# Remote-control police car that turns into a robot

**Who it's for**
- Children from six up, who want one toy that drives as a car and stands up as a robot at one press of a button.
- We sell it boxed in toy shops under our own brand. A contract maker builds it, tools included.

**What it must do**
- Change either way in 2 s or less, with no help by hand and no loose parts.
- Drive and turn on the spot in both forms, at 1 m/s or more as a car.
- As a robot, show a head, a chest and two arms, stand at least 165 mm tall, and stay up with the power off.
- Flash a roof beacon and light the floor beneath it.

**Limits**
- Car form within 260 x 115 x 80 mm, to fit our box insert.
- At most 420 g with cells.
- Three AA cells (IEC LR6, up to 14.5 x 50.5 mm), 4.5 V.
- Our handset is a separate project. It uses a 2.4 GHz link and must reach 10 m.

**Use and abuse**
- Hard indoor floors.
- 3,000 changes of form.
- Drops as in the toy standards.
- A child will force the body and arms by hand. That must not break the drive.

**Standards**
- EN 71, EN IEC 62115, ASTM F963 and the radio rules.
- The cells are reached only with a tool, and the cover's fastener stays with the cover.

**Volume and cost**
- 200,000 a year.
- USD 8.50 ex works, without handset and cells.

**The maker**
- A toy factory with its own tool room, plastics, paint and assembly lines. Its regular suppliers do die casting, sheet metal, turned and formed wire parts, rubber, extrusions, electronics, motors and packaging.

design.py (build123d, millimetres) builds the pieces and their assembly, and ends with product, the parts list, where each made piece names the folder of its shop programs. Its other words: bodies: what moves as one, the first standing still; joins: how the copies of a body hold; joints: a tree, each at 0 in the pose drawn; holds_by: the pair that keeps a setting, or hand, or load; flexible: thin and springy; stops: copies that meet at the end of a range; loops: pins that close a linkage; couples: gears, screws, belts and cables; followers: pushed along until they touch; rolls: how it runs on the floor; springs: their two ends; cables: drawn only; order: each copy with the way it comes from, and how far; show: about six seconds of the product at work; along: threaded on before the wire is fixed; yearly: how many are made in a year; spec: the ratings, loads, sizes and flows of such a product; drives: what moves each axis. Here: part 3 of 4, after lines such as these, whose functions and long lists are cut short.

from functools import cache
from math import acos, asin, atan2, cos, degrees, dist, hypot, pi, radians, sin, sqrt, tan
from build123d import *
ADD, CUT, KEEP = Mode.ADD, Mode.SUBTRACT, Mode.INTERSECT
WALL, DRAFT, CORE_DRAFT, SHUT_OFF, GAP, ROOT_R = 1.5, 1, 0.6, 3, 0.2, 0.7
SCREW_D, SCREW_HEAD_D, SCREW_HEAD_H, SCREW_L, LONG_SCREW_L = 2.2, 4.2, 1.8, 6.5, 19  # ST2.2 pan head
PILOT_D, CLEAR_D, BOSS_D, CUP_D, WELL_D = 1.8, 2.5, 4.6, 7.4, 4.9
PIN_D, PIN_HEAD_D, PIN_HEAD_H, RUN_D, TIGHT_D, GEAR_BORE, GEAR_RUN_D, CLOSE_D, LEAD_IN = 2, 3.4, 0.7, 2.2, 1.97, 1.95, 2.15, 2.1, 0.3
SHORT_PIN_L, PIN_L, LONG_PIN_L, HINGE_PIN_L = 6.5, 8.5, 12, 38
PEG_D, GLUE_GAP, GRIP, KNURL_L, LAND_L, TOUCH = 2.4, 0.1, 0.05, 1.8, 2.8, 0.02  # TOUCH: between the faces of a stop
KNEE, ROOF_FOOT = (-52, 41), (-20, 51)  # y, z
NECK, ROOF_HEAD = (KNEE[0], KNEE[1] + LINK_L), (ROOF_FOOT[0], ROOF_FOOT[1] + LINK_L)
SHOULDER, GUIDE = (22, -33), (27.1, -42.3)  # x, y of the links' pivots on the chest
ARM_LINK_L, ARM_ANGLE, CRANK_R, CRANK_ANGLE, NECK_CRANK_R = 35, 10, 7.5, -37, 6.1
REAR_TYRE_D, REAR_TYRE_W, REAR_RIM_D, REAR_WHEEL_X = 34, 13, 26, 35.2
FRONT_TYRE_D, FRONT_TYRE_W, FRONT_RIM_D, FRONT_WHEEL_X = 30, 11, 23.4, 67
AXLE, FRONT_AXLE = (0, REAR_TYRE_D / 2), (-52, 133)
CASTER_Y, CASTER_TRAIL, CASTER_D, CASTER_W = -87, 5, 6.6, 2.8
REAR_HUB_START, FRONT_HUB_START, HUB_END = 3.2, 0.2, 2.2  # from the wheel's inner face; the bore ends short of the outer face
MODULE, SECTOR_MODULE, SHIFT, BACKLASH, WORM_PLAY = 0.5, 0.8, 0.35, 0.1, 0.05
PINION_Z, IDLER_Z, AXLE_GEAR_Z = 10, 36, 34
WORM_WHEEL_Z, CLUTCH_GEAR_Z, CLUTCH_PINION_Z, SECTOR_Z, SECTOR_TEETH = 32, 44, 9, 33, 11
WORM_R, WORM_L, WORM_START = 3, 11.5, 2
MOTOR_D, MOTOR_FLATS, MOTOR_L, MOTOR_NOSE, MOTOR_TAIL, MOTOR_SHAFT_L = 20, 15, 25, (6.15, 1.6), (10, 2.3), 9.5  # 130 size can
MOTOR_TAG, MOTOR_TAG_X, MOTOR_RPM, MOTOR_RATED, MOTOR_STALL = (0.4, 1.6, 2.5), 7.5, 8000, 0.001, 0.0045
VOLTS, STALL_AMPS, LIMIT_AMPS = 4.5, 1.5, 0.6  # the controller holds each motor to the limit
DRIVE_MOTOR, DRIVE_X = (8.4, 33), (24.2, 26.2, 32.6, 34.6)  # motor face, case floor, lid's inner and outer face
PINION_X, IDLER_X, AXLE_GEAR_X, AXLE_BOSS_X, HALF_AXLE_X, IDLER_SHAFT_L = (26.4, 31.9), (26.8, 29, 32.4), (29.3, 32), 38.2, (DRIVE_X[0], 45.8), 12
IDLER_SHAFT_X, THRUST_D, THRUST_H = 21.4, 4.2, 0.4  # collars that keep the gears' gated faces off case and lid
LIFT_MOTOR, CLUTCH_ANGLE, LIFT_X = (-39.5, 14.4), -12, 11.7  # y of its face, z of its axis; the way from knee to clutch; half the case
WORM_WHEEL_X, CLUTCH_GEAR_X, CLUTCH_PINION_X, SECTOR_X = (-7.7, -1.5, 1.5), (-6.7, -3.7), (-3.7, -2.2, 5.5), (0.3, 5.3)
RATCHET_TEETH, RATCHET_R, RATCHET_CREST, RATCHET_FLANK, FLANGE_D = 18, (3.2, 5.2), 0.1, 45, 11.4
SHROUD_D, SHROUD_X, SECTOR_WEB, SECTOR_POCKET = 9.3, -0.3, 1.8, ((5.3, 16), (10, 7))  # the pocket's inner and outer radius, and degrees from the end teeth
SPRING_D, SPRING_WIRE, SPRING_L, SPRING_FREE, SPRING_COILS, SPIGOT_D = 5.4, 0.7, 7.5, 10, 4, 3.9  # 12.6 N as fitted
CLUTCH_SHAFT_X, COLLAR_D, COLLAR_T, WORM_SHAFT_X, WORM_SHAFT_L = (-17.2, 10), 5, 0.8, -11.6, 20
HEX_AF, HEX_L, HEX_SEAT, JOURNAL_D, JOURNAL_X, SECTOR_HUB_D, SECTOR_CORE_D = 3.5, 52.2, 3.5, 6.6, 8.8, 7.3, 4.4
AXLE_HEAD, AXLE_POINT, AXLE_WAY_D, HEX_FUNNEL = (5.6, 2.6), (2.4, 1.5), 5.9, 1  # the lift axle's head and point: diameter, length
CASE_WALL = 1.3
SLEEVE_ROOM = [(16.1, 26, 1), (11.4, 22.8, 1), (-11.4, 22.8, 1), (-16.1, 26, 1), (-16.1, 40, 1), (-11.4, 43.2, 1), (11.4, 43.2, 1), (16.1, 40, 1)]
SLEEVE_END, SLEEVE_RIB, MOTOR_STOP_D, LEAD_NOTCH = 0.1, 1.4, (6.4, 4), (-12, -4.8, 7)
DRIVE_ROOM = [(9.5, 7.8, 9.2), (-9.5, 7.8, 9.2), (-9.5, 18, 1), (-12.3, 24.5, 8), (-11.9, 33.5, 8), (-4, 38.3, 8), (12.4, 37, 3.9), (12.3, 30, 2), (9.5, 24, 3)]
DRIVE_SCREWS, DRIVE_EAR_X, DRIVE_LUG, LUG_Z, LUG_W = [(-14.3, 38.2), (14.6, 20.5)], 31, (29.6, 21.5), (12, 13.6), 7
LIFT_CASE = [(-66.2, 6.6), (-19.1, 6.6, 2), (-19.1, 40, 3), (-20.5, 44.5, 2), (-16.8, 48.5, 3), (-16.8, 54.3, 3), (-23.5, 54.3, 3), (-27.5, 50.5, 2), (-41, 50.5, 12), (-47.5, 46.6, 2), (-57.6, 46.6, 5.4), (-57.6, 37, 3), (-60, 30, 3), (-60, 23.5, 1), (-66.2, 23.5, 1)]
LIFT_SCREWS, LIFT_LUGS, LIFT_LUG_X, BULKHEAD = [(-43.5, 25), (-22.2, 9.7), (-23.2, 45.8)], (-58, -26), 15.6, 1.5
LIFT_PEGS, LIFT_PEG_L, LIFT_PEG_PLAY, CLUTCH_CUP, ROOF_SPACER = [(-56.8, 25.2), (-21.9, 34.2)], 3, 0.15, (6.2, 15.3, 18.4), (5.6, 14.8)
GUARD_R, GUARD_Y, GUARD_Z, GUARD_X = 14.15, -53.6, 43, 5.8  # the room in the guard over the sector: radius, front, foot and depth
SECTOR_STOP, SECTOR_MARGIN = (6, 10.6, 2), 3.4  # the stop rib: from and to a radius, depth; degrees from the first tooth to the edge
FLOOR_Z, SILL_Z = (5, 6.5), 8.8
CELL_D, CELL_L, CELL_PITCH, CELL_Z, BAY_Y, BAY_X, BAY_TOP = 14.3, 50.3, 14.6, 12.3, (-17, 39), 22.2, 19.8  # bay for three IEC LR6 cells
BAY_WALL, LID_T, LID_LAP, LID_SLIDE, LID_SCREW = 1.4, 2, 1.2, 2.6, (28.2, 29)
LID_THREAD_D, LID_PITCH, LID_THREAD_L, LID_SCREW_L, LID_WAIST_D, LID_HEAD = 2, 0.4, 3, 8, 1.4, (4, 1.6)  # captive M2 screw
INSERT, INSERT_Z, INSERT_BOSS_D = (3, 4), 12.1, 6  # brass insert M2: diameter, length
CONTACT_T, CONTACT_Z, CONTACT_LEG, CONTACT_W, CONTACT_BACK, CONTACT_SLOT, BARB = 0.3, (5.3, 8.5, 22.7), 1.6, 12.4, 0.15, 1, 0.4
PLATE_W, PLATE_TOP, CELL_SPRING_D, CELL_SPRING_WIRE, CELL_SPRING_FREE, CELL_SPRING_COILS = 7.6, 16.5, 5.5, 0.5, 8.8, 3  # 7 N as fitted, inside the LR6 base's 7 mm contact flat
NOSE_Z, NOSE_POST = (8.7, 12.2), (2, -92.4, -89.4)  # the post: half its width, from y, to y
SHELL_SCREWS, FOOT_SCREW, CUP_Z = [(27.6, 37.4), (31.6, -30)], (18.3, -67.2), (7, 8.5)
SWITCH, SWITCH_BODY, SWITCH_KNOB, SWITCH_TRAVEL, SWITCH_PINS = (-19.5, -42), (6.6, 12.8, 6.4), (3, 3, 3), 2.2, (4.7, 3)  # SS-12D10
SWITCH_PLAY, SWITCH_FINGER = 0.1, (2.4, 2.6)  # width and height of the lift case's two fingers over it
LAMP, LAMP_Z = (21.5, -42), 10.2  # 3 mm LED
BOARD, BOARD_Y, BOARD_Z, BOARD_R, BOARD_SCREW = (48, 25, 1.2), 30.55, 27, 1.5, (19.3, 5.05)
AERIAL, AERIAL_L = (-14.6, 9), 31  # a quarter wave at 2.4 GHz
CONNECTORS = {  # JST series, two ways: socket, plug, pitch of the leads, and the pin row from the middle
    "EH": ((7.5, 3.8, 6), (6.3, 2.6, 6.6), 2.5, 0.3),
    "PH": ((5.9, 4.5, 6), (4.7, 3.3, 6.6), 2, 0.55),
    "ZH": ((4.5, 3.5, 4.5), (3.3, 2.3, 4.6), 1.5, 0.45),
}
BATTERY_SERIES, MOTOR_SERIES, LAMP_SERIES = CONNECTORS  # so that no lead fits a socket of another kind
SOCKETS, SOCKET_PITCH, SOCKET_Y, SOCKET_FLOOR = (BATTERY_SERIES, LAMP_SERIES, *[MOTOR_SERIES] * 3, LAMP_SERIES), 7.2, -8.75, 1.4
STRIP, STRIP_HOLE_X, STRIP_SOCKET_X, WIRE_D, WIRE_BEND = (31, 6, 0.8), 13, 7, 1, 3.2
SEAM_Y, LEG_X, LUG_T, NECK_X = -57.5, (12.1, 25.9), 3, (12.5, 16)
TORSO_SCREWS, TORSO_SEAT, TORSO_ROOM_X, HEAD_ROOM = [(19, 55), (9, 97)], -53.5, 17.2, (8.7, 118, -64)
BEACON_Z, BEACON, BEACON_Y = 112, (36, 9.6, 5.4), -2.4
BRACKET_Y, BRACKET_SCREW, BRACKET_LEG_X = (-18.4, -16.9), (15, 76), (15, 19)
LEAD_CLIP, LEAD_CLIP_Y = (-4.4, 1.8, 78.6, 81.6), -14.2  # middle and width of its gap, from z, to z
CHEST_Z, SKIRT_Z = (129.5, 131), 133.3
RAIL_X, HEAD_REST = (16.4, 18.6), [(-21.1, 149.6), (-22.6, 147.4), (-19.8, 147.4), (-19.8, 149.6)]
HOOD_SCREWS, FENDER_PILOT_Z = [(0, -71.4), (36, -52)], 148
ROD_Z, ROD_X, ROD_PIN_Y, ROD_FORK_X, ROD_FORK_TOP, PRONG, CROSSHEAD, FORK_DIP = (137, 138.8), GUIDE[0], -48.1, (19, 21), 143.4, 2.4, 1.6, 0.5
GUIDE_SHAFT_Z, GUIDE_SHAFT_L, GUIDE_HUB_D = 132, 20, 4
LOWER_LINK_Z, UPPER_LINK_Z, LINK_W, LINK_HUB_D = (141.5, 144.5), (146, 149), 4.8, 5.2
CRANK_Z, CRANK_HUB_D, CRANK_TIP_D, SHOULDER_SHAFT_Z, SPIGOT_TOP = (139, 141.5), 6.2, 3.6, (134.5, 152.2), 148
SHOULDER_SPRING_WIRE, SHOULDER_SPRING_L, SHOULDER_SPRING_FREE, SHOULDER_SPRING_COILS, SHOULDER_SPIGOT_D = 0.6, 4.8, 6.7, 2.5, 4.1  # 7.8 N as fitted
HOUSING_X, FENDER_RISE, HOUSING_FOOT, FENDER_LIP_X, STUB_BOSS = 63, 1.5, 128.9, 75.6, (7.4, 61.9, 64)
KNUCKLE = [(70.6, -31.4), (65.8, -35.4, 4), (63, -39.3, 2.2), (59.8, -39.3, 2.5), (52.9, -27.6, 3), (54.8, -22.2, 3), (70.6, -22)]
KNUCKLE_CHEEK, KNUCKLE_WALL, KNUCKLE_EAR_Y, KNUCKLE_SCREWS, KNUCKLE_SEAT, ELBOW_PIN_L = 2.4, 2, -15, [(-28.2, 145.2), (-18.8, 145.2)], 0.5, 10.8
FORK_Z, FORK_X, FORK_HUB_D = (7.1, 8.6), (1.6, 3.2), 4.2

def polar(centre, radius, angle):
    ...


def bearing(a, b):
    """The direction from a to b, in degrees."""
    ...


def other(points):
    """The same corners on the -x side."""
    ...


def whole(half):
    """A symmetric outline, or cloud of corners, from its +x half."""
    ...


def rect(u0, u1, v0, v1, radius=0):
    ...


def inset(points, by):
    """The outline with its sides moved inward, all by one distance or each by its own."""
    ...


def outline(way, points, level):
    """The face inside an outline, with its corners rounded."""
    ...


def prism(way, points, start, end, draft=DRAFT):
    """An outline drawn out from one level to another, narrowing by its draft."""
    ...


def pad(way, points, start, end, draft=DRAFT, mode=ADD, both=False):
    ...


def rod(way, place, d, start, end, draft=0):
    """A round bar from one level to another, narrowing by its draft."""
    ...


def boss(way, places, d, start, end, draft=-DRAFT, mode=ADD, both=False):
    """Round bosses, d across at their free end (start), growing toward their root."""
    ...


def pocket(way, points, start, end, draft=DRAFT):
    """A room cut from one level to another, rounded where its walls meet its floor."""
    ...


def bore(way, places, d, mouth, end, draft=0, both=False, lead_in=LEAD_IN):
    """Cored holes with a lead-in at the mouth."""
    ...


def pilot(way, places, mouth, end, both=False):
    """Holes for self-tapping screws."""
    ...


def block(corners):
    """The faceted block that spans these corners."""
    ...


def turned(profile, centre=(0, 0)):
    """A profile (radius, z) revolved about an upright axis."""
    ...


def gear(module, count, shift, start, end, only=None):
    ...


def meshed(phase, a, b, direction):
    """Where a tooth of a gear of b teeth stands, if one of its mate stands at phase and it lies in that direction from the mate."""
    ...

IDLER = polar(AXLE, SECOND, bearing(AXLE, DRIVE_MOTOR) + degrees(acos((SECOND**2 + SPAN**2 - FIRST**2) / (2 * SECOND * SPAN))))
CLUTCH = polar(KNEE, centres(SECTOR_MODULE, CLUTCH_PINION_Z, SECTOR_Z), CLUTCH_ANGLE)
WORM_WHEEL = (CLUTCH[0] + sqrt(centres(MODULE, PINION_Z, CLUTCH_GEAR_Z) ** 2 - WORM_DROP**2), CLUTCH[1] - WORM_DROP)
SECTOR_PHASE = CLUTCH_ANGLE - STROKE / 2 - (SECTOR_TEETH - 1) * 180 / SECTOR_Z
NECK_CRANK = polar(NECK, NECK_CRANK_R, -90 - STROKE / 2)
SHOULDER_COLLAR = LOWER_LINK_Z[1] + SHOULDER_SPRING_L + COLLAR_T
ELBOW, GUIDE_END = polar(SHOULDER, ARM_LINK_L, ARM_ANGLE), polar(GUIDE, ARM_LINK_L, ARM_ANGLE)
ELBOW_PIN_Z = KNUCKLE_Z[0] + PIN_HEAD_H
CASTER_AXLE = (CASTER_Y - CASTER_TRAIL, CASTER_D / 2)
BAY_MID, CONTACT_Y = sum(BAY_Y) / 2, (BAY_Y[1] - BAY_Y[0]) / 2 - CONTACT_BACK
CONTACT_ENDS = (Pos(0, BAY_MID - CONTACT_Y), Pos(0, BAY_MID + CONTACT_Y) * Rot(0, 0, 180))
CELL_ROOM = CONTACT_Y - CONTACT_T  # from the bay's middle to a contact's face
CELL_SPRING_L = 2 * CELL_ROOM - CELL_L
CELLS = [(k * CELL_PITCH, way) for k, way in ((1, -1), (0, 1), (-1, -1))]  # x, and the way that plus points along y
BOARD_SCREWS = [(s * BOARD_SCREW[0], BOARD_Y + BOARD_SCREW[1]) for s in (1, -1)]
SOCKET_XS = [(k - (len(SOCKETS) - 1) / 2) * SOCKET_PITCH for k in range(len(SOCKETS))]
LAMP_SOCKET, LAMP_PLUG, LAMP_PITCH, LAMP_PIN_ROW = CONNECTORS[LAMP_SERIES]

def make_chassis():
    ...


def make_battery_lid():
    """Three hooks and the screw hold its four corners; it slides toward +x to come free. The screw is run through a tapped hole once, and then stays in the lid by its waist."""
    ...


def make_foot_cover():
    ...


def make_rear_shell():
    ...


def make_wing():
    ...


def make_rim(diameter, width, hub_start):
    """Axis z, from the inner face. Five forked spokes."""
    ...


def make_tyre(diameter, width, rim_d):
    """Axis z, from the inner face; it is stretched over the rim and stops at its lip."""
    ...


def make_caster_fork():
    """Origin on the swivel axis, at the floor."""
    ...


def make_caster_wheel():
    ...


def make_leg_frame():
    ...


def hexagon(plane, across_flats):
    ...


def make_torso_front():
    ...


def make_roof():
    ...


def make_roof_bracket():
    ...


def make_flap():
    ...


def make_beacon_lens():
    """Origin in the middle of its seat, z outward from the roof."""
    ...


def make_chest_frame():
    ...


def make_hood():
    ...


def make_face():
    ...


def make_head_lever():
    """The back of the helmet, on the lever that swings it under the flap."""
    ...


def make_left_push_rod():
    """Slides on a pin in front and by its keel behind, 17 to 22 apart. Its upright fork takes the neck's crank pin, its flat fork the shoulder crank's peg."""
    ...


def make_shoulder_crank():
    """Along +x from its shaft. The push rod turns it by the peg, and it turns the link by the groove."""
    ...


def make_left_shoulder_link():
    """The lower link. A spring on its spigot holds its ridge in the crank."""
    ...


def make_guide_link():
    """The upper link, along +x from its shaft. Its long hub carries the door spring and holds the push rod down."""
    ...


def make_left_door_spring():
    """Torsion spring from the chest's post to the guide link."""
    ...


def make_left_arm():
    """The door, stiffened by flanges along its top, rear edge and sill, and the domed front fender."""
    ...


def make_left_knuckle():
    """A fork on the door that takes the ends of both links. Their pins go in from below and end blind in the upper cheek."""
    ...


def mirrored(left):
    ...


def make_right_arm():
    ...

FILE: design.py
@cache
def make_right_knuckle():
    return mirrored(make_left_knuckle())


@cache
def make_right_push_rod():
    return mirrored(make_left_push_rod())


@cache
def make_right_door_spring():
    return mirrored(make_left_door_spring())


@cache
def make_right_shoulder_link():
    return mirrored(make_left_shoulder_link())


# ================================================================ Gear cases and gears
def lug_slot(place, toward):
    """A slot for a hold-down screw, which widens to its open end along x."""
    x, y = place
    root, mouth = CLEAR_D / 2, CLEAR_D / 2 + 10 * tan(radians(DRAFT))
    return [(x - toward * root, y - root, root), (x + toward * 10, y - mouth), (x + toward * 10, y + mouth), (x - toward * root, y + root, root)]


@cache
def make_drive_case():
    """Sleeve over both motors, and the gear room of one wheel. The two cases face opposite ways."""
    face, floor, rim, _ = DRIVE_X
    lug_x, lug_y = DRIVE_LUG
    stop = (-DRIVE_MOTOR[0], DRIVE_MOTOR[1])
    stop_x = MOTOR_L + MOTOR_TAIL[1] + GAP - face
    with BuildPart() as case:
        pad("x", inset(SLEEVE_ROOM, -WALL), floor, SLEEVE_END, CORE_DRAFT * 0.9)
        pad("x", inset(DRIVE_ROOM, -CASE_WALL), face, rim, CORE_DRAFT)
        pad("x", rect(-lug_y - LUG_W / 2, lug_y + LUG_W / 2, LUG_Z[0], LUG_Z[1] + 2, 0.5), face, floor, 0)
        pad("x", rect(-12, DRIVE_SCREWS[1][0] + BOSS_D / 2 + 0.3, LUG_Z[1], 27, 2), face, floor, 0)
        for y in (lug_y, -lug_y):
            pad("x", rect(y - LUG_W / 2, y + LUG_W / 2, *LUG_Z), floor, rim, CORE_DRAFT)
        boss("x", DRIVE_SCREWS, BOSS_D, DRIVE_EAR_X, face + 0.5)
        pad("x", SLEEVE_ROOM, face, 0, -CORE_DRAFT * 0.9, CUT)
        pad("x", DRIVE_ROOM, floor, rim, -CORE_DRAFT, CUT)
        pad("x", rect(-SLEEVE_RIB / 2, SLEEVE_RIB / 2, SLEEVE_ROOM[1][1] - 0.5, SLEEVE_ROOM[5][1] + 0.5), face, face - 8, CORE_DRAFT)
        boss("x", [IDLER], BOSS_D - GAP, IDLER_SHAFT_X - BAY_WALL, face)
        boss("x", [stop], MOTOR_STOP_D[0], stop_x, face, -CORE_DRAFT)
        boss("x", [stop], MOTOR_STOP_D[1], floor, stop_x + WALL, CORE_DRAFT, CUT)
        pad("x", rect(*LEAD_NOTCH[:2], 41.5, 47), LEAD_NOTCH[2] + 3, 0, -DRAFT, CUT)
        for y in (lug_y, -lug_y):
            pad("z", lug_slot((lug_x, y), 1), LUG_Z[0], LUG_Z[1], 0, CUT)
        bore("x", [DRIVE_MOTOR], MOTOR_NOSE[0] + 0.1, face, floor)
        bore("x", [AXLE], RUN_D, floor, face)  # open, so that an anvil backs the axle while its wheel is pressed on
        boss("x", [IDLER], THRUST_D, floor + THRUST_H, floor)
        bore("x", [IDLER], TIGHT_D, floor + THRUST_H, IDLER_SHAFT_X)
        pilot("x", DRIVE_SCREWS, DRIVE_EAR_X, face + 0.9)
    return case.part


@cache
def make_drive_lid():
    _, _, inner, outer = DRIVE_X
    with BuildPart() as lid:
        pad("x", inset(DRIVE_ROOM, 0.1 - CASE_WALL), inner, outer, 0)
        for place in DRIVE_SCREWS:
            pad("x", [polar(place, 3.2, bearing(place, IDLER) + 90), polar(place, 3.2, bearing(place, IDLER) - 90), polar(IDLER, 1, 0)], inner, outer, 0)
        boss("x", DRIVE_SCREWS, CUP_D - 0.6, DRIVE_EAR_X, outer)
        boss("x", [AXLE], BOSS_D + 0.4, AXLE_BOSS_X, outer)
        bore("x", DRIVE_SCREWS, WELL_D - 0.4, outer, DRIVE_EAR_X + WALL, lead_in=0)
        bore("x", DRIVE_SCREWS, CLEAR_D, outer, DRIVE_EAR_X, lead_in=0)
        boss("x", [AXLE], THRUST_D, inner - THRUST_H, inner)
        bore("x", [AXLE], RUN_D, inner - THRUST_H, AXLE_BOSS_X)
        bore("x", [IDLER], PIN_D + 0.05, inner, outer - 0.9, lead_in=0)
        bore("x", [DRIVE_MOTOR], PIN_D + 1, inner, outer, lead_in=0)
    return lid.part


def sector_guard(end, wall=0):
    """The hood into which the sector rises, from the joint face to that x; without a wall, the room in it."""
    quarter = prism("x", rect(GUARD_Y - wall, 0, GUARD_Z, 70), 0, end, CORE_DRAFT)
    return rod("x", KNEE, 2 * (GUARD_R + wall), 0, end, CORE_DRAFT).intersect(quarter)


def lift_case(side):
    """What the two halves of the lift case share, on the +x or the -x side."""
    face, axis = LIFT_MOTOR
    wall = LIFT_X - WALL
    motor = (face - MOTOR_L - GAP, face + 0.1)
    with BuildPart() as half:
        pad("x", LIFT_CASE, 0, side * LIFT_X, CORE_DRAFT)
        add(sector_guard(side * CASE_WALL + (GUARD_X if side > 0 else 0), CASE_WALL))
        pocket("x", [(y, z, max(r, ROOT_R + 0.15)) for y, z, r in inset(LIFT_CASE, CASE_WALL)], 0, side * wall, CORE_DRAFT)
        pad("x", rect(face + 0.15, face + BULKHEAD, LIFT_CASE[0][1] + 0.5, axis + MOTOR_FLATS / 2), side * (wall + 0.5), 0, CORE_DRAFT)
        boss("x", LIFT_SCREWS + LIFT_PEGS, BOSS_D + 0.2, 0, side * (wall + 0.5), -CORE_DRAFT)
        boss("x", [KNEE], JOURNAL_D + 2.8, side * (JOURNAL_X + GAP), side * (wall + 0.5))
        boss("x", [ROOF_FOOT], ROOF_SPACER[0], side * ROOF_SPACER[1], side * (wall + 0.5))
        for y in LIFT_LUGS:
            pad("x", rect(y - LUG_W / 2, y + LUG_W / 2, *LUG_Z), side * (LIFT_X - 0.5), side * (LIFT_LUG_X + 3), CORE_DRAFT)
            pad("z", lug_slot((side * LIFT_LUG_X, y), side), *LUG_Z, 0, CUT)
        # The motor's can lies in a window of the bottom wall, and its tags pass through the end wall
        pad("x", rect(*motor, 0, axis), 0, side * wall, CORE_DRAFT, CUT)
        pad("x", rect(motor[0] - 3, motor[0] + 1, axis - 2.6, axis + 2.6), 0, side * wall, CORE_DRAFT, CUT)
        bore("y", [(0, axis)], MOTOR_NOSE[0] + 0.1, face, face + BULKHEAD, lead_in=0)
        bore("y", [(0, axis)], MOTOR_TAIL[0] + 0.1, motor[0] + 1, motor[0] - 3, lead_in=0)
        bore("x", [KNEE], JOURNAL_D + GAP, side * (JOURNAL_X + GAP), side * LIFT_X)
        bore("x", [ROOF_FOOT], RUN_D, side * ROOF_SPACER[1], 0)
    return half.part


@cache
def make_lift_case():
    """The -x half, with two pegs that locate the lid, the cup for the clutch spring, and two fingers that keep the switch in its pocket."""
    d, floor, end = CLUTCH_CUP
    (width, height), over = SWITCH_FINGER, FLOOR_Z[1] + SWITCH_BODY[2] + SWITCH_PLAY
    with BuildPart() as case:
        add(lift_case(-1))
        boss("x", [CLUTCH], d + 2 * WALL, -end, WALL + 0.5 - LIFT_X - 1)
        boss("x", [WORM_WHEEL], BOSS_D - GAP, WORM_WHEEL_X[0] - GAP, 1 - LIFT_X)
        boss("x", [WORM_WHEEL], BOSS_D - GAP, WORM_SHAFT_X - CASE_WALL, 1 - LIFT_X)
        for y in (SWITCH[1] + s * SWITCH_PINS[0] / 2 for s in (1, -1)):
            pad("x", rect(y - width / 2, y + width / 2, over, over + height), 0.5 - LIFT_X, SWITCH[0] - 1, CORE_DRAFT)
        boss("x", LIFT_PEGS, PEG_D, 0, LIFT_PEG_L - 2 * LEAD_IN, 0)
        boss("x", LIFT_PEGS, PEG_D, LIFT_PEG_L - 2 * LEAD_IN, LIFT_PEG_L, 30)
        boss("x", LIFT_PEGS, PEG_D, -LIFT_X, -WALL, CORE_DRAFT, CUT)
        boss("x", [CLUTCH], d + 0.2, 0, -floor, CORE_DRAFT, CUT)
        bore("x", [CLUTCH], CLOSE_D, -floor, CLUTCH_SHAFT_X[0] - GAP)
        bore("x", [WORM_WHEEL], TIGHT_D, WORM_WHEEL_X[0] - GAP, WORM_SHAFT_X)
        bore("x", LIFT_SCREWS, CLEAR_D + GAP, -LIFT_X, 0, CORE_DRAFT, lead_in=0)
    return case.part


@cache
def make_lift_lid():
    """The +x half. The sector stops on a rib in robot form; in car form it stands free in its guard."""
    inner, outer, depth = SECTOR_STOP
    edge = SECTOR_PHASE - SECTOR_MARGIN
    face = [polar(KNEE, r, edge) for r in (inner, outer)]
    with BuildPart() as lid:
        add(lift_case(1))
        boss("x", [WORM_WHEEL], BOSS_D - GAP, WORM_WHEEL_X[2] + GAP, LIFT_X - 1)
        boss("x", [CLUTCH], BOSS_D, CLUTCH_PINION_X[2] + GAP, LIFT_X - 1)
        pad("x", [*face, *(polar(corner, depth, edge - 90) for corner in face[::-1])], 0, LIFT_X - 1, -CORE_DRAFT)
        add(sector_guard(GUARD_X), mode=CUT)
        bore("x", LIFT_PEGS, PEG_D + LIFT_PEG_PLAY, 0, LIFT_X - WALL, CORE_DRAFT)
        bore("x", [WORM_WHEEL], RUN_D, WORM_WHEEL_X[2] + GAP, WORM_SHAFT_X + WORM_SHAFT_L + GAP)
        bore("x", [CLUTCH], CLOSE_D, CLUTCH_PINION_X[2] + GAP, CLUTCH_SHAFT_X[1] + GAP)
        pilot("x", LIFT_SCREWS, 0, LIFT_X - WALL)
    return lid.part


# Gears have their axis on z, at the levels that they take along x in the car.
@cache
def make_motor_pinion():
    with BuildPart() as pinion:
        gear(MODULE, PINION_Z, SHIFT, *PINION_X)
        bore("z", [(0, 0)], GEAR_BORE, *PINION_X, lead_in=0.2)
    return pinion.part


@cache
def make_idler_gear():
    with BuildPart() as idler:
        gear(MODULE, IDLER_Z, -SHIFT, *IDLER_X[:2])
        gear(MODULE, PINION_Z, SHIFT, *IDLER_X[1:])
        bore("z", [(0, 0)], GEAR_RUN_D, IDLER_X[0], IDLER_X[2])
    return idler.part


@cache
def make_axle_gear():
    with BuildPart() as wheel:
        gear(MODULE, AXLE_GEAR_Z, -SHIFT, *AXLE_GEAR_X)
        bore("z", [(0, 0)], GEAR_BORE, *AXLE_GEAR_X[::-1])
    return wheel.part


@cache
def make_worm():
    """Single start, right hand, 4.8 degrees of lead: it holds the body up without power."""
    lead, flank = pi * MODULE, tan(radians(20))
    root, tip = WORM_R - 1.25 * MODULE, WORM_R + MODULE
    half = lambda r: lead / 4 + BACKLASH * MODULE / 2 + (r - WORM_R) * flank
    groove = outline("y", [(root, -half(root)), (tip + 0.1, -half(tip + 0.1)), (tip + 0.1, half(tip + 0.1)), (root, half(root))], 0)
    turn = Solid.sweep(groove, Edge.make_helix(lead, lead, WORM_R), is_frenet=True)
    with BuildPart() as worm:
        boss("z", [(0, 0)], 2 * tip, 0, WORM_L, 0)
        for k in range(-1, int(WORM_L / lead) + 2):
            add(turn.translate((0, 0, k * lead)).rotate(Axis.Z, 90), mode=CUT)
        bore("z", [(0, 0)], GEAR_BORE, 0, WORM_L)
    return worm.part


@cache
def make_worm_wheel():
    with BuildPart() as wheel:
        gear(MODULE, PINION_Z, SHIFT, *WORM_WHEEL_X[:2])
        gear(MODULE, WORM_WHEEL_Z, 0, *WORM_WHEEL_X[1:])
        bore("z", [(0, 0)], CLOSE_D, WORM_WHEEL_X[2], WORM_WHEEL_X[0])
    return wheel.part


def ratchet(mode, more=0):
    """The clutch's face teeth: a closed ring of vees, which the spring seats again wherever the motor stops. They ride out at 0.11 N m, which is 0.4 N m at the knee."""
    level, tip, corners = CLUTCH_PINION_X[0], RATCHET_CREST / 2 * (1 - 4 * more), []
    for r in (RATCHET_R[0] - more, RATCHET_R[1] + more):
        foot = r * tan(pi / RATCHET_TEETH) - RATCHET_CREST / 2
        corners += [(r, s * w, z) for s in (1, -1) for w, z in ((foot, level), (tip, level - (foot - tip) / tan(radians(RATCHET_FLANK))))]
    tooth = block(corners)
    add([tooth.rotate(Axis.Z, k * 360 / RATCHET_TEETH) for k in range(RATCHET_TEETH)], mode=mode)


@cache
def make_clutch_gear():
    with BuildPart() as wheel:
        gear(MODULE, CLUTCH_GEAR_Z, -SHIFT, *CLUTCH_GEAR_X)
        boss("z", [(0, 0)], SPIGOT_D, CLUTCH_GEAR_X[0] - 2, CLUTCH_GEAR_X[0], 0)
        ratchet(CUT, 0.1)
        bore("z", [(0, 0)], CLOSE_D, CLUTCH_GEAR_X[1], CLUTCH_GEAR_X[0] - 2)
    return wheel.part


@cache
def make_clutch_pinion():
    with BuildPart() as pinion:
        boss("z", [(0, 0)], FLANGE_D, *CLUTCH_PINION_X[:2], 0)
        boss("z", [(0, 0)], SHROUD_D, CLUTCH_PINION_X[1], SHROUD_X, DRAFT)
        gear(SECTOR_MODULE, CLUTCH_PINION_Z, SHIFT, SHROUD_X, CLUTCH_PINION_X[2])
        ratchet(ADD)
        bore("z", [(0, 0)], RUN_D, CLUTCH_PINION_X[0], SHROUD_X, CORE_DRAFT)
        bore("z", [(0, 0)], GEAR_BORE, SHROUD_X, CLUTCH_PINION_X[2], lead_in=0)
    return pinion.part


@cache
def make_clutch_spring():
    with BuildPart() as spring:
        add(turned(rect(SPRING_D / 2 - SPRING_WIRE, SPRING_D / 2, 0, SPRING_L)))
    return spring.part


@cache
def make_shoulder_spring():
    with BuildPart() as spring:
        add(turned(rect(SPRING_D / 2 - SHOULDER_SPRING_WIRE, SPRING_D / 2, 0, SHOULDER_SPRING_L)))
    return spring.part


@cache
def make_lift_sector():
    """Its hub is the knee's journal; the hexagon in it takes the lift axle through a funnel."""
    low, high = SECTOR_X
    span = (SECTOR_TEETH - 1) * 360 / SECTOR_Z
    inner, outer = ([(*polar((0, 0), r, margin + k * (span - 2 * margin) / 3), 0.8) for k in range(4)] for r, margin in SECTOR_POCKET)
    with BuildPart() as sector:
        gear(SECTOR_MODULE, SECTOR_Z, -SHIFT, low, high, SECTOR_TEETH)
        for face, s in ((low, -1), (high, 1)):
            pad("z", outer + inner[::-1], face, (low + high + s * SECTOR_WEB) / 2, mode=CUT)
        boss("z", [(0, 0)], SECTOR_HUB_D, -JOURNAL_X, low, -CORE_DRAFT)
        boss("z", [(0, 0)], SECTOR_HUB_D, JOURNAL_X, low, -CORE_DRAFT)
        for s in (1, -1):
            boss("z", [(0, 0)], JOURNAL_D, s * JOURNAL_X, s * (LIFT_X + 0.1), CORE_DRAFT)
            boss("z", [(0, 0)], SECTOR_CORE_D, s * (LIFT_X + 0.1), s * HEX_SEAT, CORE_DRAFT, CUT)
        boss("z", [(0, 0)], SECTOR_CORE_D - GAP, HEX_SEAT, HEX_SEAT - HEX_FUNNEL, 25, CUT)
        extrude(hexagon(Plane.XY.rotated((0, 0, -SECTOR_PHASE)), HEX_AF - GRIP), HEX_SEAT + 1, both=True, mode=CUT)
    return sector.part


# ================================================================ Steel pins and shafts: axis z
def pin_profile(length):
    """From under the head, toward -z."""
    return [(0, -length), (PIN_D / 2 - LEAD_IN, -length), (PIN_D / 2, LEAD_IN * 2 - length), (PIN_D / 2, 0), (PIN_HEAD_D / 2, 0), (PIN_HEAD_D / 2, PIN_HEAD_H - 0.25), (PIN_HEAD_D / 2 - 0.25, PIN_HEAD_H), (0, PIN_HEAD_H)]


def shaft_profile(start, end, collar=None):
    r, bulge = PIN_D / 2, [(PIN_D / 2, collar - COLLAR_T), (COLLAR_D / 2, collar - COLLAR_T), (COLLAR_D / 2, collar), (PIN_D / 2, collar)] if collar else []
    return [(0, start), (r - 0.2, start), (r, start + 0.2), *bulge, (r, end - 0.2), (r - 0.2, end), (0, end)]


HALF_AXLE_PROFILE, CLUTCH_SHAFT_PROFILE = shaft_profile(*HALF_AXLE_X), shaft_profile(*CLUTCH_SHAFT_X, CLUTCH_GEAR_X[0] - SPRING_L)
SHOULDER_SHAFT_PROFILE = shaft_profile(*SHOULDER_SHAFT_Z, SHOULDER_COLLAR)
HEX_R = HEX_AF / sqrt(3) + 0.01  # over the corners
LIFT_AXLE_PROFILE = [(0, -HEX_L), (AXLE_POINT[0] / 2, -HEX_L), (HEX_R, AXLE_POINT[1] - HEX_L), (HEX_R, 0), (AXLE_HEAD[0] / 2, 0), (AXLE_HEAD[0] / 2, AXLE_HEAD[1] - LEAD_IN), (AXLE_HEAD[0] / 2 - LEAD_IN, AXLE_HEAD[1]), (0, AXLE_HEAD[1])]


def revolved(profile):
    with BuildPart() as piece:
        revolve(outline("y", profile, 0), Axis.Z)
    return piece.part


@cache
def make_pin(length):
    return revolved(pin_profile(length))


@cache
def make_elbow_pin():
    return revolved(pin_profile(ELBOW_PIN_L))


@cache
def make_caster_pin():
    return revolved(pin_profile(SHORT_PIN_L))


@cache
def make_half_axle():
    return revolved(HALF_AXLE_PROFILE)


@cache
def make_clutch_shaft():
    return revolved(CLUTCH_SHAFT_PROFILE)


@cache
def make_shoulder_shaft():
    return revolved(SHOULDER_SHAFT_PROFILE)


@cache
def make_lift_axle():
    """A hexagon pin from under its head, toward -z. The point finds the hexagons of legs and sector, and the head stops on the left leg."""
    with BuildPart() as axle:
        revolve(outline("y", LIFT_AXLE_PROFILE, 0), Axis.Z)
        add(rod("z", (0, 0), AXLE_HEAD[0], 0, -HEX_L).cut(Solid.extrude(hexagon(Plane.XY, HEX_AF).face(), (0, 0, -HEX_L))), mode=CUT)
    return axle.part


# ================================================================ Contacts and boards
def contact_outline(cells):
    """A rigid plate behind the cells, between two barbed legs that snap into the bay's roof."""
    (low, root, top), more, roof = CONTACT_Z, (cells - 1) * CELL_PITCH / 2, BAY_TOP + BAY_WALL
    half, plate = CONTACT_W / 2 + more, PLATE_W / 2 + more
    leg = [(half + BARB, low, 0.5), (half + BARB, BAY_TOP), (half, BAY_TOP), (half, roof), (half + BARB, roof), (half - 0.1, top), (half - CONTACT_LEG, top)]
    return [(0, low), *leg, (half - CONTACT_LEG, root, 0.4), (plate, root, 0.4), (plate, PLATE_TOP, 1), (0, PLATE_TOP)]


def contact(cells):
    """Its back lies on y = 0, against the bay's wall. It takes a cell's plus pip, or carries the spring for a cell's base."""
    with BuildPart() as strip:
        pad("y", whole(contact_outline(cells)), 0, CONTACT_T, 0)
    return strip.part


@cache
def make_end_contact():
    return contact(1)


@cache
def make_cell_bridge():
    return contact(2)


@cache
def make_cell_spring():
    with BuildPart() as spring:
        add(turned(rect(CELL_SPRING_D / 2 - CELL_SPRING_WIRE, CELL_SPRING_D / 2, 0, CELL_SPRING_L)))
    return spring.part


@cache
def make_receiver_board():
    with BuildPart() as board:
        with BuildSketch():
            RectangleRounded(*BOARD[:2], BOARD_R)
            with Locations(BOARD_SCREW, (-BOARD_SCREW[0], BOARD_SCREW[1])):
                Circle(CLEAR_D / 2, mode=CUT)
        extrude(amount=BOARD[2])
    return board.part


@cache
def make_beacon_strip():
    with BuildPart() as strip:
        with BuildSketch():
            RectangleRounded(*STRIP[:2], 1)
            with Locations((STRIP_HOLE_X, 0), (-STRIP_HOLE_X, 0)):
                Circle(CLEAR_D / 2, mode=CUT)
        extrude(amount=STRIP[2])
    return strip.part


# ================================================================ Bought parts
@cache
def make_screw(length):
    r, head = SCREW_D / 2, SCREW_HEAD_D / 2
    with BuildPart() as screw:
        revolve(outline("y", [(0, -length), (0.2, -length), (r, 0.8 * SCREW_D - length), (r, 0), (head, 0), (head, 1.05), (1.4, SCREW_HEAD_H), (0, SCREW_HEAD_H)], 0), Axis.Z)
        with Locations((0, 0, SCREW_HEAD_H)):
            Box(2.2, 0.5, 1.6, mode=CUT)
            Box(0.5, 2.2, 1.6, mode=CUT)
    return screw.part


@cache
def make_lid_screw():
    r, waist, (head, height) = LID_THREAD_D / 2, LID_WAIST_D / 2, LID_HEAD
    start = LID_THREAD_L - LID_SCREW_L
    with BuildPart() as screw:
        revolve(outline("y", [(0, -LID_SCREW_L), (waist, -LID_SCREW_L), (r, LEAD_IN - LID_SCREW_L), (r, start), (waist, start), (waist, 0), (head / 2, 0), (head / 2, 0.7), (1.2, height), (0, height)], 0), Axis.Z)
        with Locations((0, 0, height)):
            Box(2.2, 0.5, 1.6, mode=CUT)
            Box(0.5, 2.2, 1.6, mode=CUT)
    return screw.part


@cache
def make_insert():
    return revolved(rect(LID_THREAD_D / 2, INSERT[0] / 2, -INSERT[1], 0))


@cache
def make_dowel(length):
    return revolved(shaft_profile(0, length))


@cache
def make_motor_can():
    with BuildPart() as can:
        with BuildSketch():
            Circle(MOTOR_D / 2)
            Rectangle(MOTOR_D + 1, MOTOR_FLATS, mode=KEEP)
        extrude(amount=-MOTOR_L)
        boss("z", [(0, 0)], MOTOR_NOSE[0], 0, MOTOR_NOSE[1], 0)
        boss("z", [(0, 0)], MOTOR_TAIL[0], -MOTOR_L, -MOTOR_L - MOTOR_TAIL[1], 0)
        with Locations((MOTOR_TAG_X, 0, -MOTOR_L), (-MOTOR_TAG_X, 0, -MOTOR_L)):
            Box(*MOTOR_TAG, align=(Align.CENTER, Align.CENTER, Align.MAX))
        boss("z", [(0, 0)], PIN_D + 0.05, MOTOR_NOSE[1], -MOTOR_L - 1, 0, CUT)
    return can.part


@cache
def make_motor_shaft():
    return revolved(shaft_profile(-MOTOR_L - 0.9, MOTOR_SHAFT_L))


@cache
def make_cell():
    r = CELL_D / 2
    return revolved([(0, 0), (r - 0.4, 0), (r, 0.5), (r, CELL_L - 1.7), (r - 0.4, CELL_L - 1.2), (2.55, CELL_L - 1.2), (2.55, CELL_L), (0, CELL_L)])


@cache
def make_floor_lamp():
    with BuildPart() as lamp:
        revolve(outline("y", [(0, 0), (1.9, 0), (1.9, 1), (1.5, 1), (1.5, 5.16, 1.4), (0, 5.16)], 0), Axis.Z)
        with Locations((1.25, 0, -2), (-1.25, 0, -2)):
            Box(0.5, 0.5, 4)
    return lamp.part


@cache
def make_switch_body():
    pitch, height = SWITCH_PINS
    with BuildPart() as body:
        Box(*SWITCH_BODY, align=(Align.CENTER, Align.CENTER, Align.MIN))
        with Locations(*((0, k * pitch, SWITCH_BODY[2] + height / 2) for k in (-1, 0, 1))):
            Box(1.2, 0.5, height)
        Box(SWITCH_KNOB[0] + 0.1, SWITCH_KNOB[1] + SWITCH_TRAVEL, 4, mode=CUT)
    return body.part


@cache
def make_switch_knob():
    with BuildPart() as knob:
        pad("z", rect(-SWITCH_KNOB[0] / 2, SWITCH_KNOB[0] / 2, -SWITCH_KNOB[1] / 2, SWITCH_KNOB[1] / 2), -SWITCH_KNOB[2], 1.95, 0)
    return knob.part


def plug_outline(series, play):
    """A plug's section, with the rib that keys it."""
    socket, plug, *_ = CONNECTORS[series]
    x, y = plug[0] / 2 + play, plug[1] / 2 + play
    return whole([(0, y), (x, y), (x, -y), (0.6 + play, -y), (0.6 + play, -socket[1] / 2), (0, -socket[1] / 2)])


@cache
def make_socket(series):
    size = CONNECTORS[series][0]
    with BuildPart() as socket:
        Box(*size, align=(Align.CENTER, Align.CENTER, Align.MIN))
        pad("z", plug_outline(series, -0.02), SOCKET_FLOOR, size[2], 0, CUT)
    return socket.part


@cache
def make_plug(series):
    (width, _, _), (_, depth, height), *_ = CONNECTORS[series]
    with BuildPart() as plug:
        pad("z", plug_outline(series, 0), SOCKET_FLOOR, SOCKET_FLOOR + height, 0)
        pad("z", rect(-width / 2, width / 2, -depth / 2, depth / 2), SOCKET_FLOOR + height - 0.8, SOCKET_FLOOR + height, 0)
    return plug.part


# ================================================================ Assembly
def on_x(place, x=0, phase=0, way=1):
    """Puts a piece's z axis along x through (y, z); its own x points along the phase, from +y toward +z."""
    return Location(Plane((x, *place), x_dir=(0, *polar((0, 0), 1, phase)), z_dir=(way, 0, 0)))


def on_y(place, y, way=1):
    return Location(Plane((place[0], y, place[1]), x_dir=(1, 0, 0), z_dir=(0, way, 0)))


def on_z(place, z, way=1):
    return Location(Plane((*place, z), x_dir=(1, 0, 0), z_dir=(0, 0, way)))


def pairs(places):
    """Each place, then its twin on the -x side."""
    return [q for p in places for q in (p, *other([p]))]


SIDES = (1, -1)  # the car's left, then its right
DRIVES = (Location(), Rot(0, 0, 180))
IDLER_PHASE = meshed(0, AXLE_GEAR_Z, PINION_Z, bearing(AXLE, IDLER))
PINION_PHASE = meshed(IDLER_PHASE, IDLER_Z, PINION_Z, bearing(IDLER, DRIVE_MOTOR))
CLUTCH_PHASE = meshed(SECTOR_PHASE, SECTOR_Z, CLUTCH_PINION_Z, CLUTCH_ANGLE)
WORM_WHEEL_PHASE = meshed(CLUTCH_PHASE, CLUTCH_GEAR_Z, PINION_Z, bearing(CLUTCH, WORM_WHEEL))
LIFT_MOTOR_PLACE = on_y((0, LIFT_MOTOR[1]), LIFT_MOTOR[0])
# At no turn a groove of the worm lies underneath at every whole lead; it is turned until one faces a tooth of the wheel.
WORM_TOOTH_Y = WORM_WHEEL[0] + MODULE * WORM_WHEEL_Z / 2 * radians(WORM_WHEEL_PHASE + 90)
WORM_PHASE = 180 - 360 * (WORM_TOOTH_Y - LIFT_MOTOR[0] - WORM_START) / (pi * MODULE)

SOCKET_PLACES = {series: [Pos(x, BOARD_Y + SOCKET_Y, BOARD_Z + BOARD[2]) for x, kind in zip(SOCKET_XS, SOCKETS) if kind == series] for series in CONNECTORS}
SOCKET_PLACES[LAMP_SERIES].append(on_y((STRIP_SOCKET_X, BEACON_Z), BEACON_Y, -1))
MOTOR_PEAK = MOTOR_STALL * LIMIT_AMPS / STALL_AMPS

if __name__ == "__main__":
    screw, short_pin, pin, long_pin, hinge_pin = make_screw(SCREW_L), make_pin(SHORT_PIN_L), make_pin(PIN_L), make_pin(LONG_PIN_L), make_pin(HINGE_PIN_L)
    assembly = Compound(children=[
        Location() * make_chassis(),  # Chassis-1
        Location() * make_foot_cover(),  # Foot cover-1
        Location() * make_rear_shell(),  # Rear shell-1
        Location() * make_wing(),  # Wing-1
        Location() * make_battery_lid(),  # Battery lid-1
        *[end * Pos(CELL_PITCH, 0) * make_end_contact() for end in CONTACT_ENDS],  # End contact
        *[end * Pos(-CELL_PITCH / 2, 0) * make_cell_bridge() for end in CONTACT_ENDS],  # Cell bridge
        *[on_y((x, CELL_Z), BAY_MID - way * CELL_ROOM, way) * make_cell_spring() for x, way in CELLS],  # Cell spring
        *[on_y((x, CELL_Z), BAY_MID + way * (CELL_ROOM - CELL_L), way) * make_cell() for x, way in CELLS],  # Cell
        on_z(LID_SCREW, INSERT_Z + INSERT[1]) * make_insert(),  # Insert-1
        on_z(LID_SCREW, CUP_Z[0] + GAP, -1) * make_lid_screw(),  # Lid screw-1
        Pos(*SWITCH, FLOOR_Z[1]) * make_switch_body(),  # Switch body-1
        Pos(SWITCH[0], SWITCH[1] - SWITCH_TRAVEL / 2, FLOOR_Z[1]) * make_switch_knob(),  # Switch knob-1
        on_z(LAMP, LAMP_Z + 1, -1) * make_floor_lamp(),  # Floor lamp-1
        Pos(0, BOARD_Y, BOARD_Z) * make_receiver_board(),  # Receiver board-1
        *[place * make_socket(BATTERY_SERIES) for place in SOCKET_PLACES[BATTERY_SERIES]],  # Battery socket
        *[place * make_plug(BATTERY_SERIES) for place in SOCKET_PLACES[BATTERY_SERIES]],  # Battery plug
        *[place * make_socket(MOTOR_SERIES) for place in SOCKET_PLACES[MOTOR_SERIES]],  # Socket
        *[place * make_plug(MOTOR_SERIES) for place in SOCKET_PLACES[MOTOR_SERIES]],  # Plug
        *[place * make_socket(LAMP_SERIES) for place in SOCKET_PLACES[LAMP_SERIES]],  # Lamp socket
        *[place * make_plug(LAMP_SERIES) for place in SOCKET_PLACES[LAMP_SERIES]],  # Lamp plug
        *[side * make_drive_case() for side in DRIVES],  # Drive case
        *[side * make_drive_lid() for side in DRIVES],  # Drive lid
        *[place * make_motor_can() for place in (*(side * on_x(DRIVE_MOTOR, DRIVE_X[0], 90) for side in DRIVES), LIFT_MOTOR_PLACE)],  # Motor can
        *[place * make_motor_shaft() for place in (*(side * on_x(DRIVE_MOTOR, DRIVE_X[0]) for side in DRIVES), LIFT_MOTOR_PLACE)],  # Motor shaft
        *[side * on_x(DRIVE_MOTOR, 0, PINION_PHASE) * make_motor_pinion() for side in DRIVES],  # Motor pinion
        *[side * on_x(IDLER, 0, IDLER_PHASE) * make_idler_gear() for side in DRIVES],  # Idler gear
        *[side * on_x(IDLER, IDLER_SHAFT_X) * make_dowel(IDLER_SHAFT_L) for side in DRIVES],  # Idler shaft
        *[side * on_x(AXLE) * make_axle_gear() for side in DRIVES],  # Axle gear
        *[side * on_x(AXLE) * make_half_axle() for side in DRIVES],  # Half axle
        *[on_x(AXLE, s * REAR_WHEEL_X, 0, s) * make_rim(REAR_RIM_D, REAR_TYRE_W, REAR_HUB_START) for s in SIDES],  # Rear rim
        *[on_x(AXLE, s * REAR_WHEEL_X, 0, s) * make_tyre(REAR_TYRE_D, REAR_TYRE_W, REAR_RIM_D) for s in SIDES],  # Rear tyre
        Location() * make_lift_case(),  # Lift case-1
        Location() * make_lift_lid(),  # Lift lid-1
        LIFT_MOTOR_PLACE * Pos(0, 0, WORM_START) * Rot(0, 0, WORM_PHASE) * make_worm(),  # Worm-1
        on_x(WORM_WHEEL, 0, WORM_WHEEL_PHASE) * make_worm_wheel(),  # Worm wheel-1
        on_x(WORM_WHEEL, WORM_SHAFT_X) * make_dowel(WORM_SHAFT_L),  # Worm wheel shaft-1
        on_x(CLUTCH, 0, CLUTCH_PHASE) * make_clutch_gear(),  # Clutch gear-1
        on_x(CLUTCH, 0, CLUTCH_PHASE) * make_clutch_pinion(),  # Clutch pinion-1
        on_x(CLUTCH, CLUTCH_GEAR_X[0] - SPRING_L) * make_clutch_spring(),  # Clutch spring-1
        *[on_z(place, LOWER_LINK_Z[1]) * make_shoulder_spring() for place in pairs([SHOULDER])],  # Shoulder spring
        on_x(CLUTCH) * make_clutch_shaft(),  # Clutch shaft-1
        on_x(KNEE, 0, SECTOR_PHASE) * make_lift_sector(),  # Lift sector-1
        on_x(KNEE, LEG_X[1]) * make_lift_axle(),  # Lift axle-1
        Pos(0, CASTER_Y) * make_caster_fork(),  # Caster fork-1
        on_x(CASTER_AXLE) * make_caster_wheel(),  # Caster wheel-1
        Location() * make_leg_frame(),  # Leg frame-1
        Location() * make_torso_front(),  # Torso front-1
        Location() * make_roof(),  # Roof-1
        Location() * make_roof_bracket(),  # Roof bracket-1
        Location() * make_flap(),  # Flap-1
        on_y((0, BEACON_Z), BEACON_Y) * make_beacon_lens(),  # Beacon lens-1
        on_y((0, BEACON_Z), BEACON_Y) * make_beacon_strip(),  # Beacon strip-1
        Location() * make_chest_frame(),  # Chest frame-1
        Location() * make_hood(),  # Hood-1
        Location() * make_face(),  # Face-1
        Location() * make_head_lever(),  # Head lever-1
        Location() * make_left_push_rod(),  # Left push rod-1
        Location() * make_right_push_rod(),  # Right push rod-1
        *[Pos(*place) * make_shoulder_shaft() for place in pairs([SHOULDER])],  # Shoulder shaft
        *[Pos(s * SHOULDER[0], SHOULDER[1]) * Rot(0, 0, 90 - s * (90 - CRANK_ANGLE)) * make_shoulder_crank() for s in SIDES],  # Shoulder crank
        Location() * make_left_shoulder_link(),  # Left shoulder link-1
        Location() * make_right_shoulder_link(),  # Right shoulder link-1
        *[Pos(s * GUIDE[0], GUIDE[1]) * Rot(0, 0, 90 - s * (90 - ARM_ANGLE)) * make_guide_link() for s in SIDES],  # Guide link
        *[on_z(place, GUIDE_SHAFT_Z) * make_dowel(GUIDE_SHAFT_L) for place in pairs([GUIDE])],  # Guide shaft
        Location() * make_left_door_spring(),  # Left door spring-1
        Location() * make_right_door_spring(),  # Right door spring-1
        Location() * make_left_arm(),  # Left arm-1
        Location() * make_right_arm(),  # Right arm-1
        Location() * make_left_knuckle(),  # Left knuckle-1
        Location() * make_right_knuckle(),  # Right knuckle-1
        *[on_x(FRONT_AXLE, s * FRONT_WHEEL_X, 0, s) * make_rim(FRONT_RIM_D, FRONT_TYRE_W, FRONT_HUB_START) for s in SIDES],  # Front rim
        *[on_x(FRONT_AXLE, s * FRONT_WHEEL_X, 0, s) * make_tyre(FRONT_TYRE_D, FRONT_TYRE_W, FRONT_RIM_D) for s in SIDES],  # Front tyre
        on_z((0, CASTER_Y), NOSE_Z[1] + 0.1) * short_pin,  # Short pin-1
        on_x(CASTER_AXLE, FORK_X[1]) * make_caster_pin(),  # Caster pin-1
        *[on_x(NECK, s * (RAIL_X[1] - 0.05), 0, s) * short_pin for s in SIDES],  # Short pin
        *[on_x(NECK_CRANK, s * (ROD_FORK_X[1] + GAP), 0, s) * pin for s in SIDES],  # Pin
        *[on_z(place, ROD_Z[1] + 0.1) * pin for place in pairs([(ROD_X, ROD_PIN_Y)])],  # Pin
        *[on_z(place, ELBOW_PIN_Z, -1) * make_elbow_pin() for place in pairs([ELBOW, GUIDE_END])],  # Elbow pin
        *[on_x(FRONT_AXLE, s * (STUB_BOSS[2] - GAP), 0, -s) * long_pin for s in SIDES],  # Long pin
        on_x(ROOF_FOOT, BRACKET_LEG_X[1]) * hinge_pin,  # Hinge pin-1
        on_x(ROOF_HEAD, RAIL_X[1]) * hinge_pin,  # Hinge pin-2
        *[side * on_x(place, DRIVE_EAR_X + WALL) * screw for side in DRIVES for place in DRIVE_SCREWS],  # Screw
        *[on_z(place, LUG_Z[1]) * screw for place in pairs([DRIVE_LUG, (DRIVE_LUG[0], -DRIVE_LUG[1]), *((LIFT_LUG_X, y) for y in LIFT_LUGS)])],  # Screw
        *[on_z(place, BOARD_Z + BOARD[2]) * screw for place in BOARD_SCREWS],  # Screw
        *[on_z(place, CUP_Z[0], -1) * screw for place in pairs([FOOT_SCREW, *SHELL_SCREWS])],  # Screw
        *[on_y(place, TORSO_SEAT + WALL) * screw for place in pairs(TORSO_SCREWS)],  # Screw
        *[on_y(place, BRACKET_Y[0], -1) * screw for place in pairs([BRACKET_SCREW])],  # Screw
        *[on_z(place, SKIRT_Z - WALL, -1) * screw for place in (HOOD_SCREWS[0], *pairs(HOOD_SCREWS[1:]))],  # Screw
        *[on_x(place, s * (KNUCKLE[0][0] - KNUCKLE_WALL), 0, -s) * screw for s in SIDES for place in KNUCKLE_SCREWS],  # Screw
        *[on_x(place, -LIFT_X, 0, -1) * make_screw(LONG_SCREW_L) for place in LIFT_SCREWS],  # Long screw
    ])


def made(folder, material, finish):
    return {"folder": folder, "material": material, "finish": finish}


def copies(name, *numbers):
    return [f"{name}-{n}" for n in numbers or (1,)]


BLACK, WHITE, SILVER, NATURAL, NICKEL = "black plastic", "white plastic", "silver paint", "#f0eee8 plastic", "nickel"
ACETAL, WIRE = "acetal (POM)", "cold-heading steel C10C"
MOTOR, SLIDE_SWITCH = "brushed DC motor 130 with knurled shaft and spark suppressor, 4.5 V, 8000 rpm, 1.5 A stalled", "slide switch SS-12D10, 3 A"
MADE_OF = {
    ("ABS", BLACK): ("Chassis", "Foot cover", "Wing", "Battery lid", "Drive case", "Drive lid", "Lift case", "Lift lid", "Leg frame", "Roof bracket", "Chest frame", "Face", "Head lever", "Left knuckle", "Right knuckle"),
    ("ABS", WHITE): ("Rear shell", "Roof", "Flap", "Hood", "Left arm", "Right arm"),
    ("ABS", "#dcdde0 plastic"): ("Torso front",),
    ("ABS", SILVER): ("Rear rim", "Front rim"),
    ("TPE", "black rubber"): ("Rear tyre", "Front tyre"),
    ("PC", "clear"): ("Beacon lens",),
    (ACETAL, NATURAL): ("Motor pinion", "Axle gear", "Worm", "Clutch gear", "Lift sector", "Caster fork"),
    ("PA6", NATURAL): ("Idler gear", "Worm wheel", "Clutch pinion", "Caster wheel"),
    (ACETAL, BLACK): ("Left push rod", "Right push rod", "Shoulder crank", "Left shoulder link", "Right shoulder link", "Guide link"),
    (WIRE, NICKEL): ("Short pin", "Pin", "Long pin", "Elbow pin", "Caster pin", "Hinge pin", "Half axle", "Clutch shaft", "Shoulder shaft", "Lift axle"),
    ("spring steel", NICKEL): ("Cell spring",),
    ("stainless steel 304", "stainless steel"): ("Clutch spring", "Shoulder spring"),
    ("FR4", "green plastic"): ("Receiver board", "Beacon strip"),
}
HANDS = ((1, "left"), (2, "right"))
DRIVE_FIXING, LIFT_FIXING, BOARD_FIXING, FOOT_FIXING, SHELL_FIXING, TORSO_FIXING, BRACKET_FIXING, HOOD_FIXING = (copies("Screw", *range(a, b)) for a, b in ((5, 9), (9, 13), (13, 15), (15, 17), (17, 21), (21, 25), (25, 27), (27, 30)))
KNUCKLE_FIXING = {"left": copies("Screw", 30, 31), "right": copies("Screw", 32, 33)}
BOARD_SOCKETS, BOARD_PLUGS = ([f"Battery {part}-1", *copies(part.title(), 1, 2, 3), *copies(f"Lamp {part}", 1, 2)] for part in ("socket", "plug"))
BEACON_SOCKET, BEACON_PLUG = "Lamp socket-3", "Lamp plug-3"
SPRUNG_CONTACTS = list(zip(copies("Cell spring", 1, 2, 3), ("Cell bridge-2", "Cell bridge-1", "End contact-2")))
X, Y, Z, UP, DOWN, LEFT, RIGHT, FRONT, BACK = [1, 0, 0], [0, 1, 0], [0, 0, 1], [0, 0, 1], [0, 0, -1], [1, 0, 0], [-1, 0, 0], [0, -1, 0], [0, 1, 0]


def hinge(name, on, moves, at, axis, **more):
    return {"name": name, "type": "hinge", "on": on, "moves": moves, "at": list(at), "axis": axis, **more}


def put(names, way=None, travel=None, **more):
    return {"put": [names] if isinstance(names, str) else names, **({"from": way, "travel": travel} if way else {}), **more}


def group(name, *steps):
    return {"group": name, "steps": list(steps)}


def wire(colour, *runs):
    """A stranded 26 AWG lead. Each run is a body and the corners that the lead rounds on it; between runs it hangs free."""
    through = []
    for body, *places in runs:
        corners = [Vector(place) for place in places]
        ways = [(b - a).normalized() for a, b in zip(corners, corners[1:])]
        legs = [0, *(WIRE_BEND * tan(radians(a.get_angle(b)) / 2) for a, b in zip(ways, ways[1:])), 0]
        through += [[body, [round(v, 2) for v in corners[k] + way * s * legs[k]], [round(v, 2) for v in way]] for n, way in enumerate(ways) for k, s in ((n, 1), (n + 1, -1))]
    return {"d": WIRE_D, "finish": f"{colour} plastic", "through": through}


def from_plug(socket, pole):
    """Up out of a plug, and forward over the motors."""
    _, plug, pitch, _ = CONNECTORS[SOCKETS[socket]]
    x, y = SOCKET_XS[socket] + pole * pitch / 2, BOARD_Y + SOCKET_Y
    return [(x, y, BOARD_Z + BOARD[2] + SOCKET_FLOOR + plug[2]), (x, y, OVER_MOTORS - 3.5), (x, y - 6.6, OVER_MOTORS - 0.1)]


def down_front(x):
    """On over the motors, and down in front of their case."""
    return [(x, 4, OVER_MOTORS), (x, -19.8, OVER_MOTORS), (x, -19.8, OVER_FLOOR)]


def to_motor(side, tag):
    """Down through the notch in the sleeve to a wheel motor's upper (1) or lower (-1) tag."""
    x, y, z = -side * (TAG_END - DRIVE_X[0]), side * DRIVE_MOTOR[0], DRIVE_MOTOR[1] + tag * MOTOR_TAG_X
    lane = x - side * (1.8 if tag > 0 else 4.4)
    round_stop = [(lane, y + 4.4, 35), (lane, y + 4.4, 29), (x - side * 2.6, y + 1, z)]
    return [(lane, y + (3 if tag > 0 else -0.4), OVER_MOTORS + 0.1), *([(lane, y, z + 1.8)] if tag > 0 else round_stop), (x, y, z)]


def to_beacon(pole):
    """The runs of a beacon lead: across the motors, under the hinge's spacer with slack, and up through the bracket's clip to the roof's plug."""
    start, lane, up, pin = SOCKET_XS[1] + pole * LAMP_PITCH / 2, -13.3 + pole * 0.6, LEAD_CLIP[0] + pole * 0.45, STRIP_SOCKET_X + pole * LAMP_PITCH / 2
    base = [*from_plug(1, pole), (start, 6, OVER_MOTORS + 0.4), (lane, -13, OVER_MOTORS + 0.4), (lane, -19, OVER_MOTORS + 0.4)]
    plug_y = BEACON_Y - SOCKET_FLOOR - LAMP_PLUG[2]
    roof = [(lane, -25, 55), (lane, -25, 59.5), (lane + 2.5, -16.6, 62), (up, -14.6, 71), (up, -13.2, 77), (up, -12.4, 89), (pin, plug_y - 3.6, BEACON_Z - 10), (pin, plug_y - 3.6, BEACON_Z), (pin, plug_y, BEACON_Z)]
    return ("base", *base), ("roof", *roof)


OVER_MOTORS, OVER_FLOOR = 45.4, 18.6
TAG_END, SWITCH_TOP = MOTOR_L + MOTOR_TAG[2], FLOOR_Z[1] + SWITCH_BODY[2] + SWITCH_PINS[1]
CONTACT_X, LIFT_TAG = CELL_PITCH - (CONTACT_W - CONTACT_LEG) / 2, (LIFT_MOTOR[0] - TAG_END, LIFT_MOTOR[1])
AERIAL_FOOT = (AERIAL[0], BOARD_Y + AERIAL[1])

product = {
    "name": "Transforming remote-control police car robot",
    "yearly": 200000,
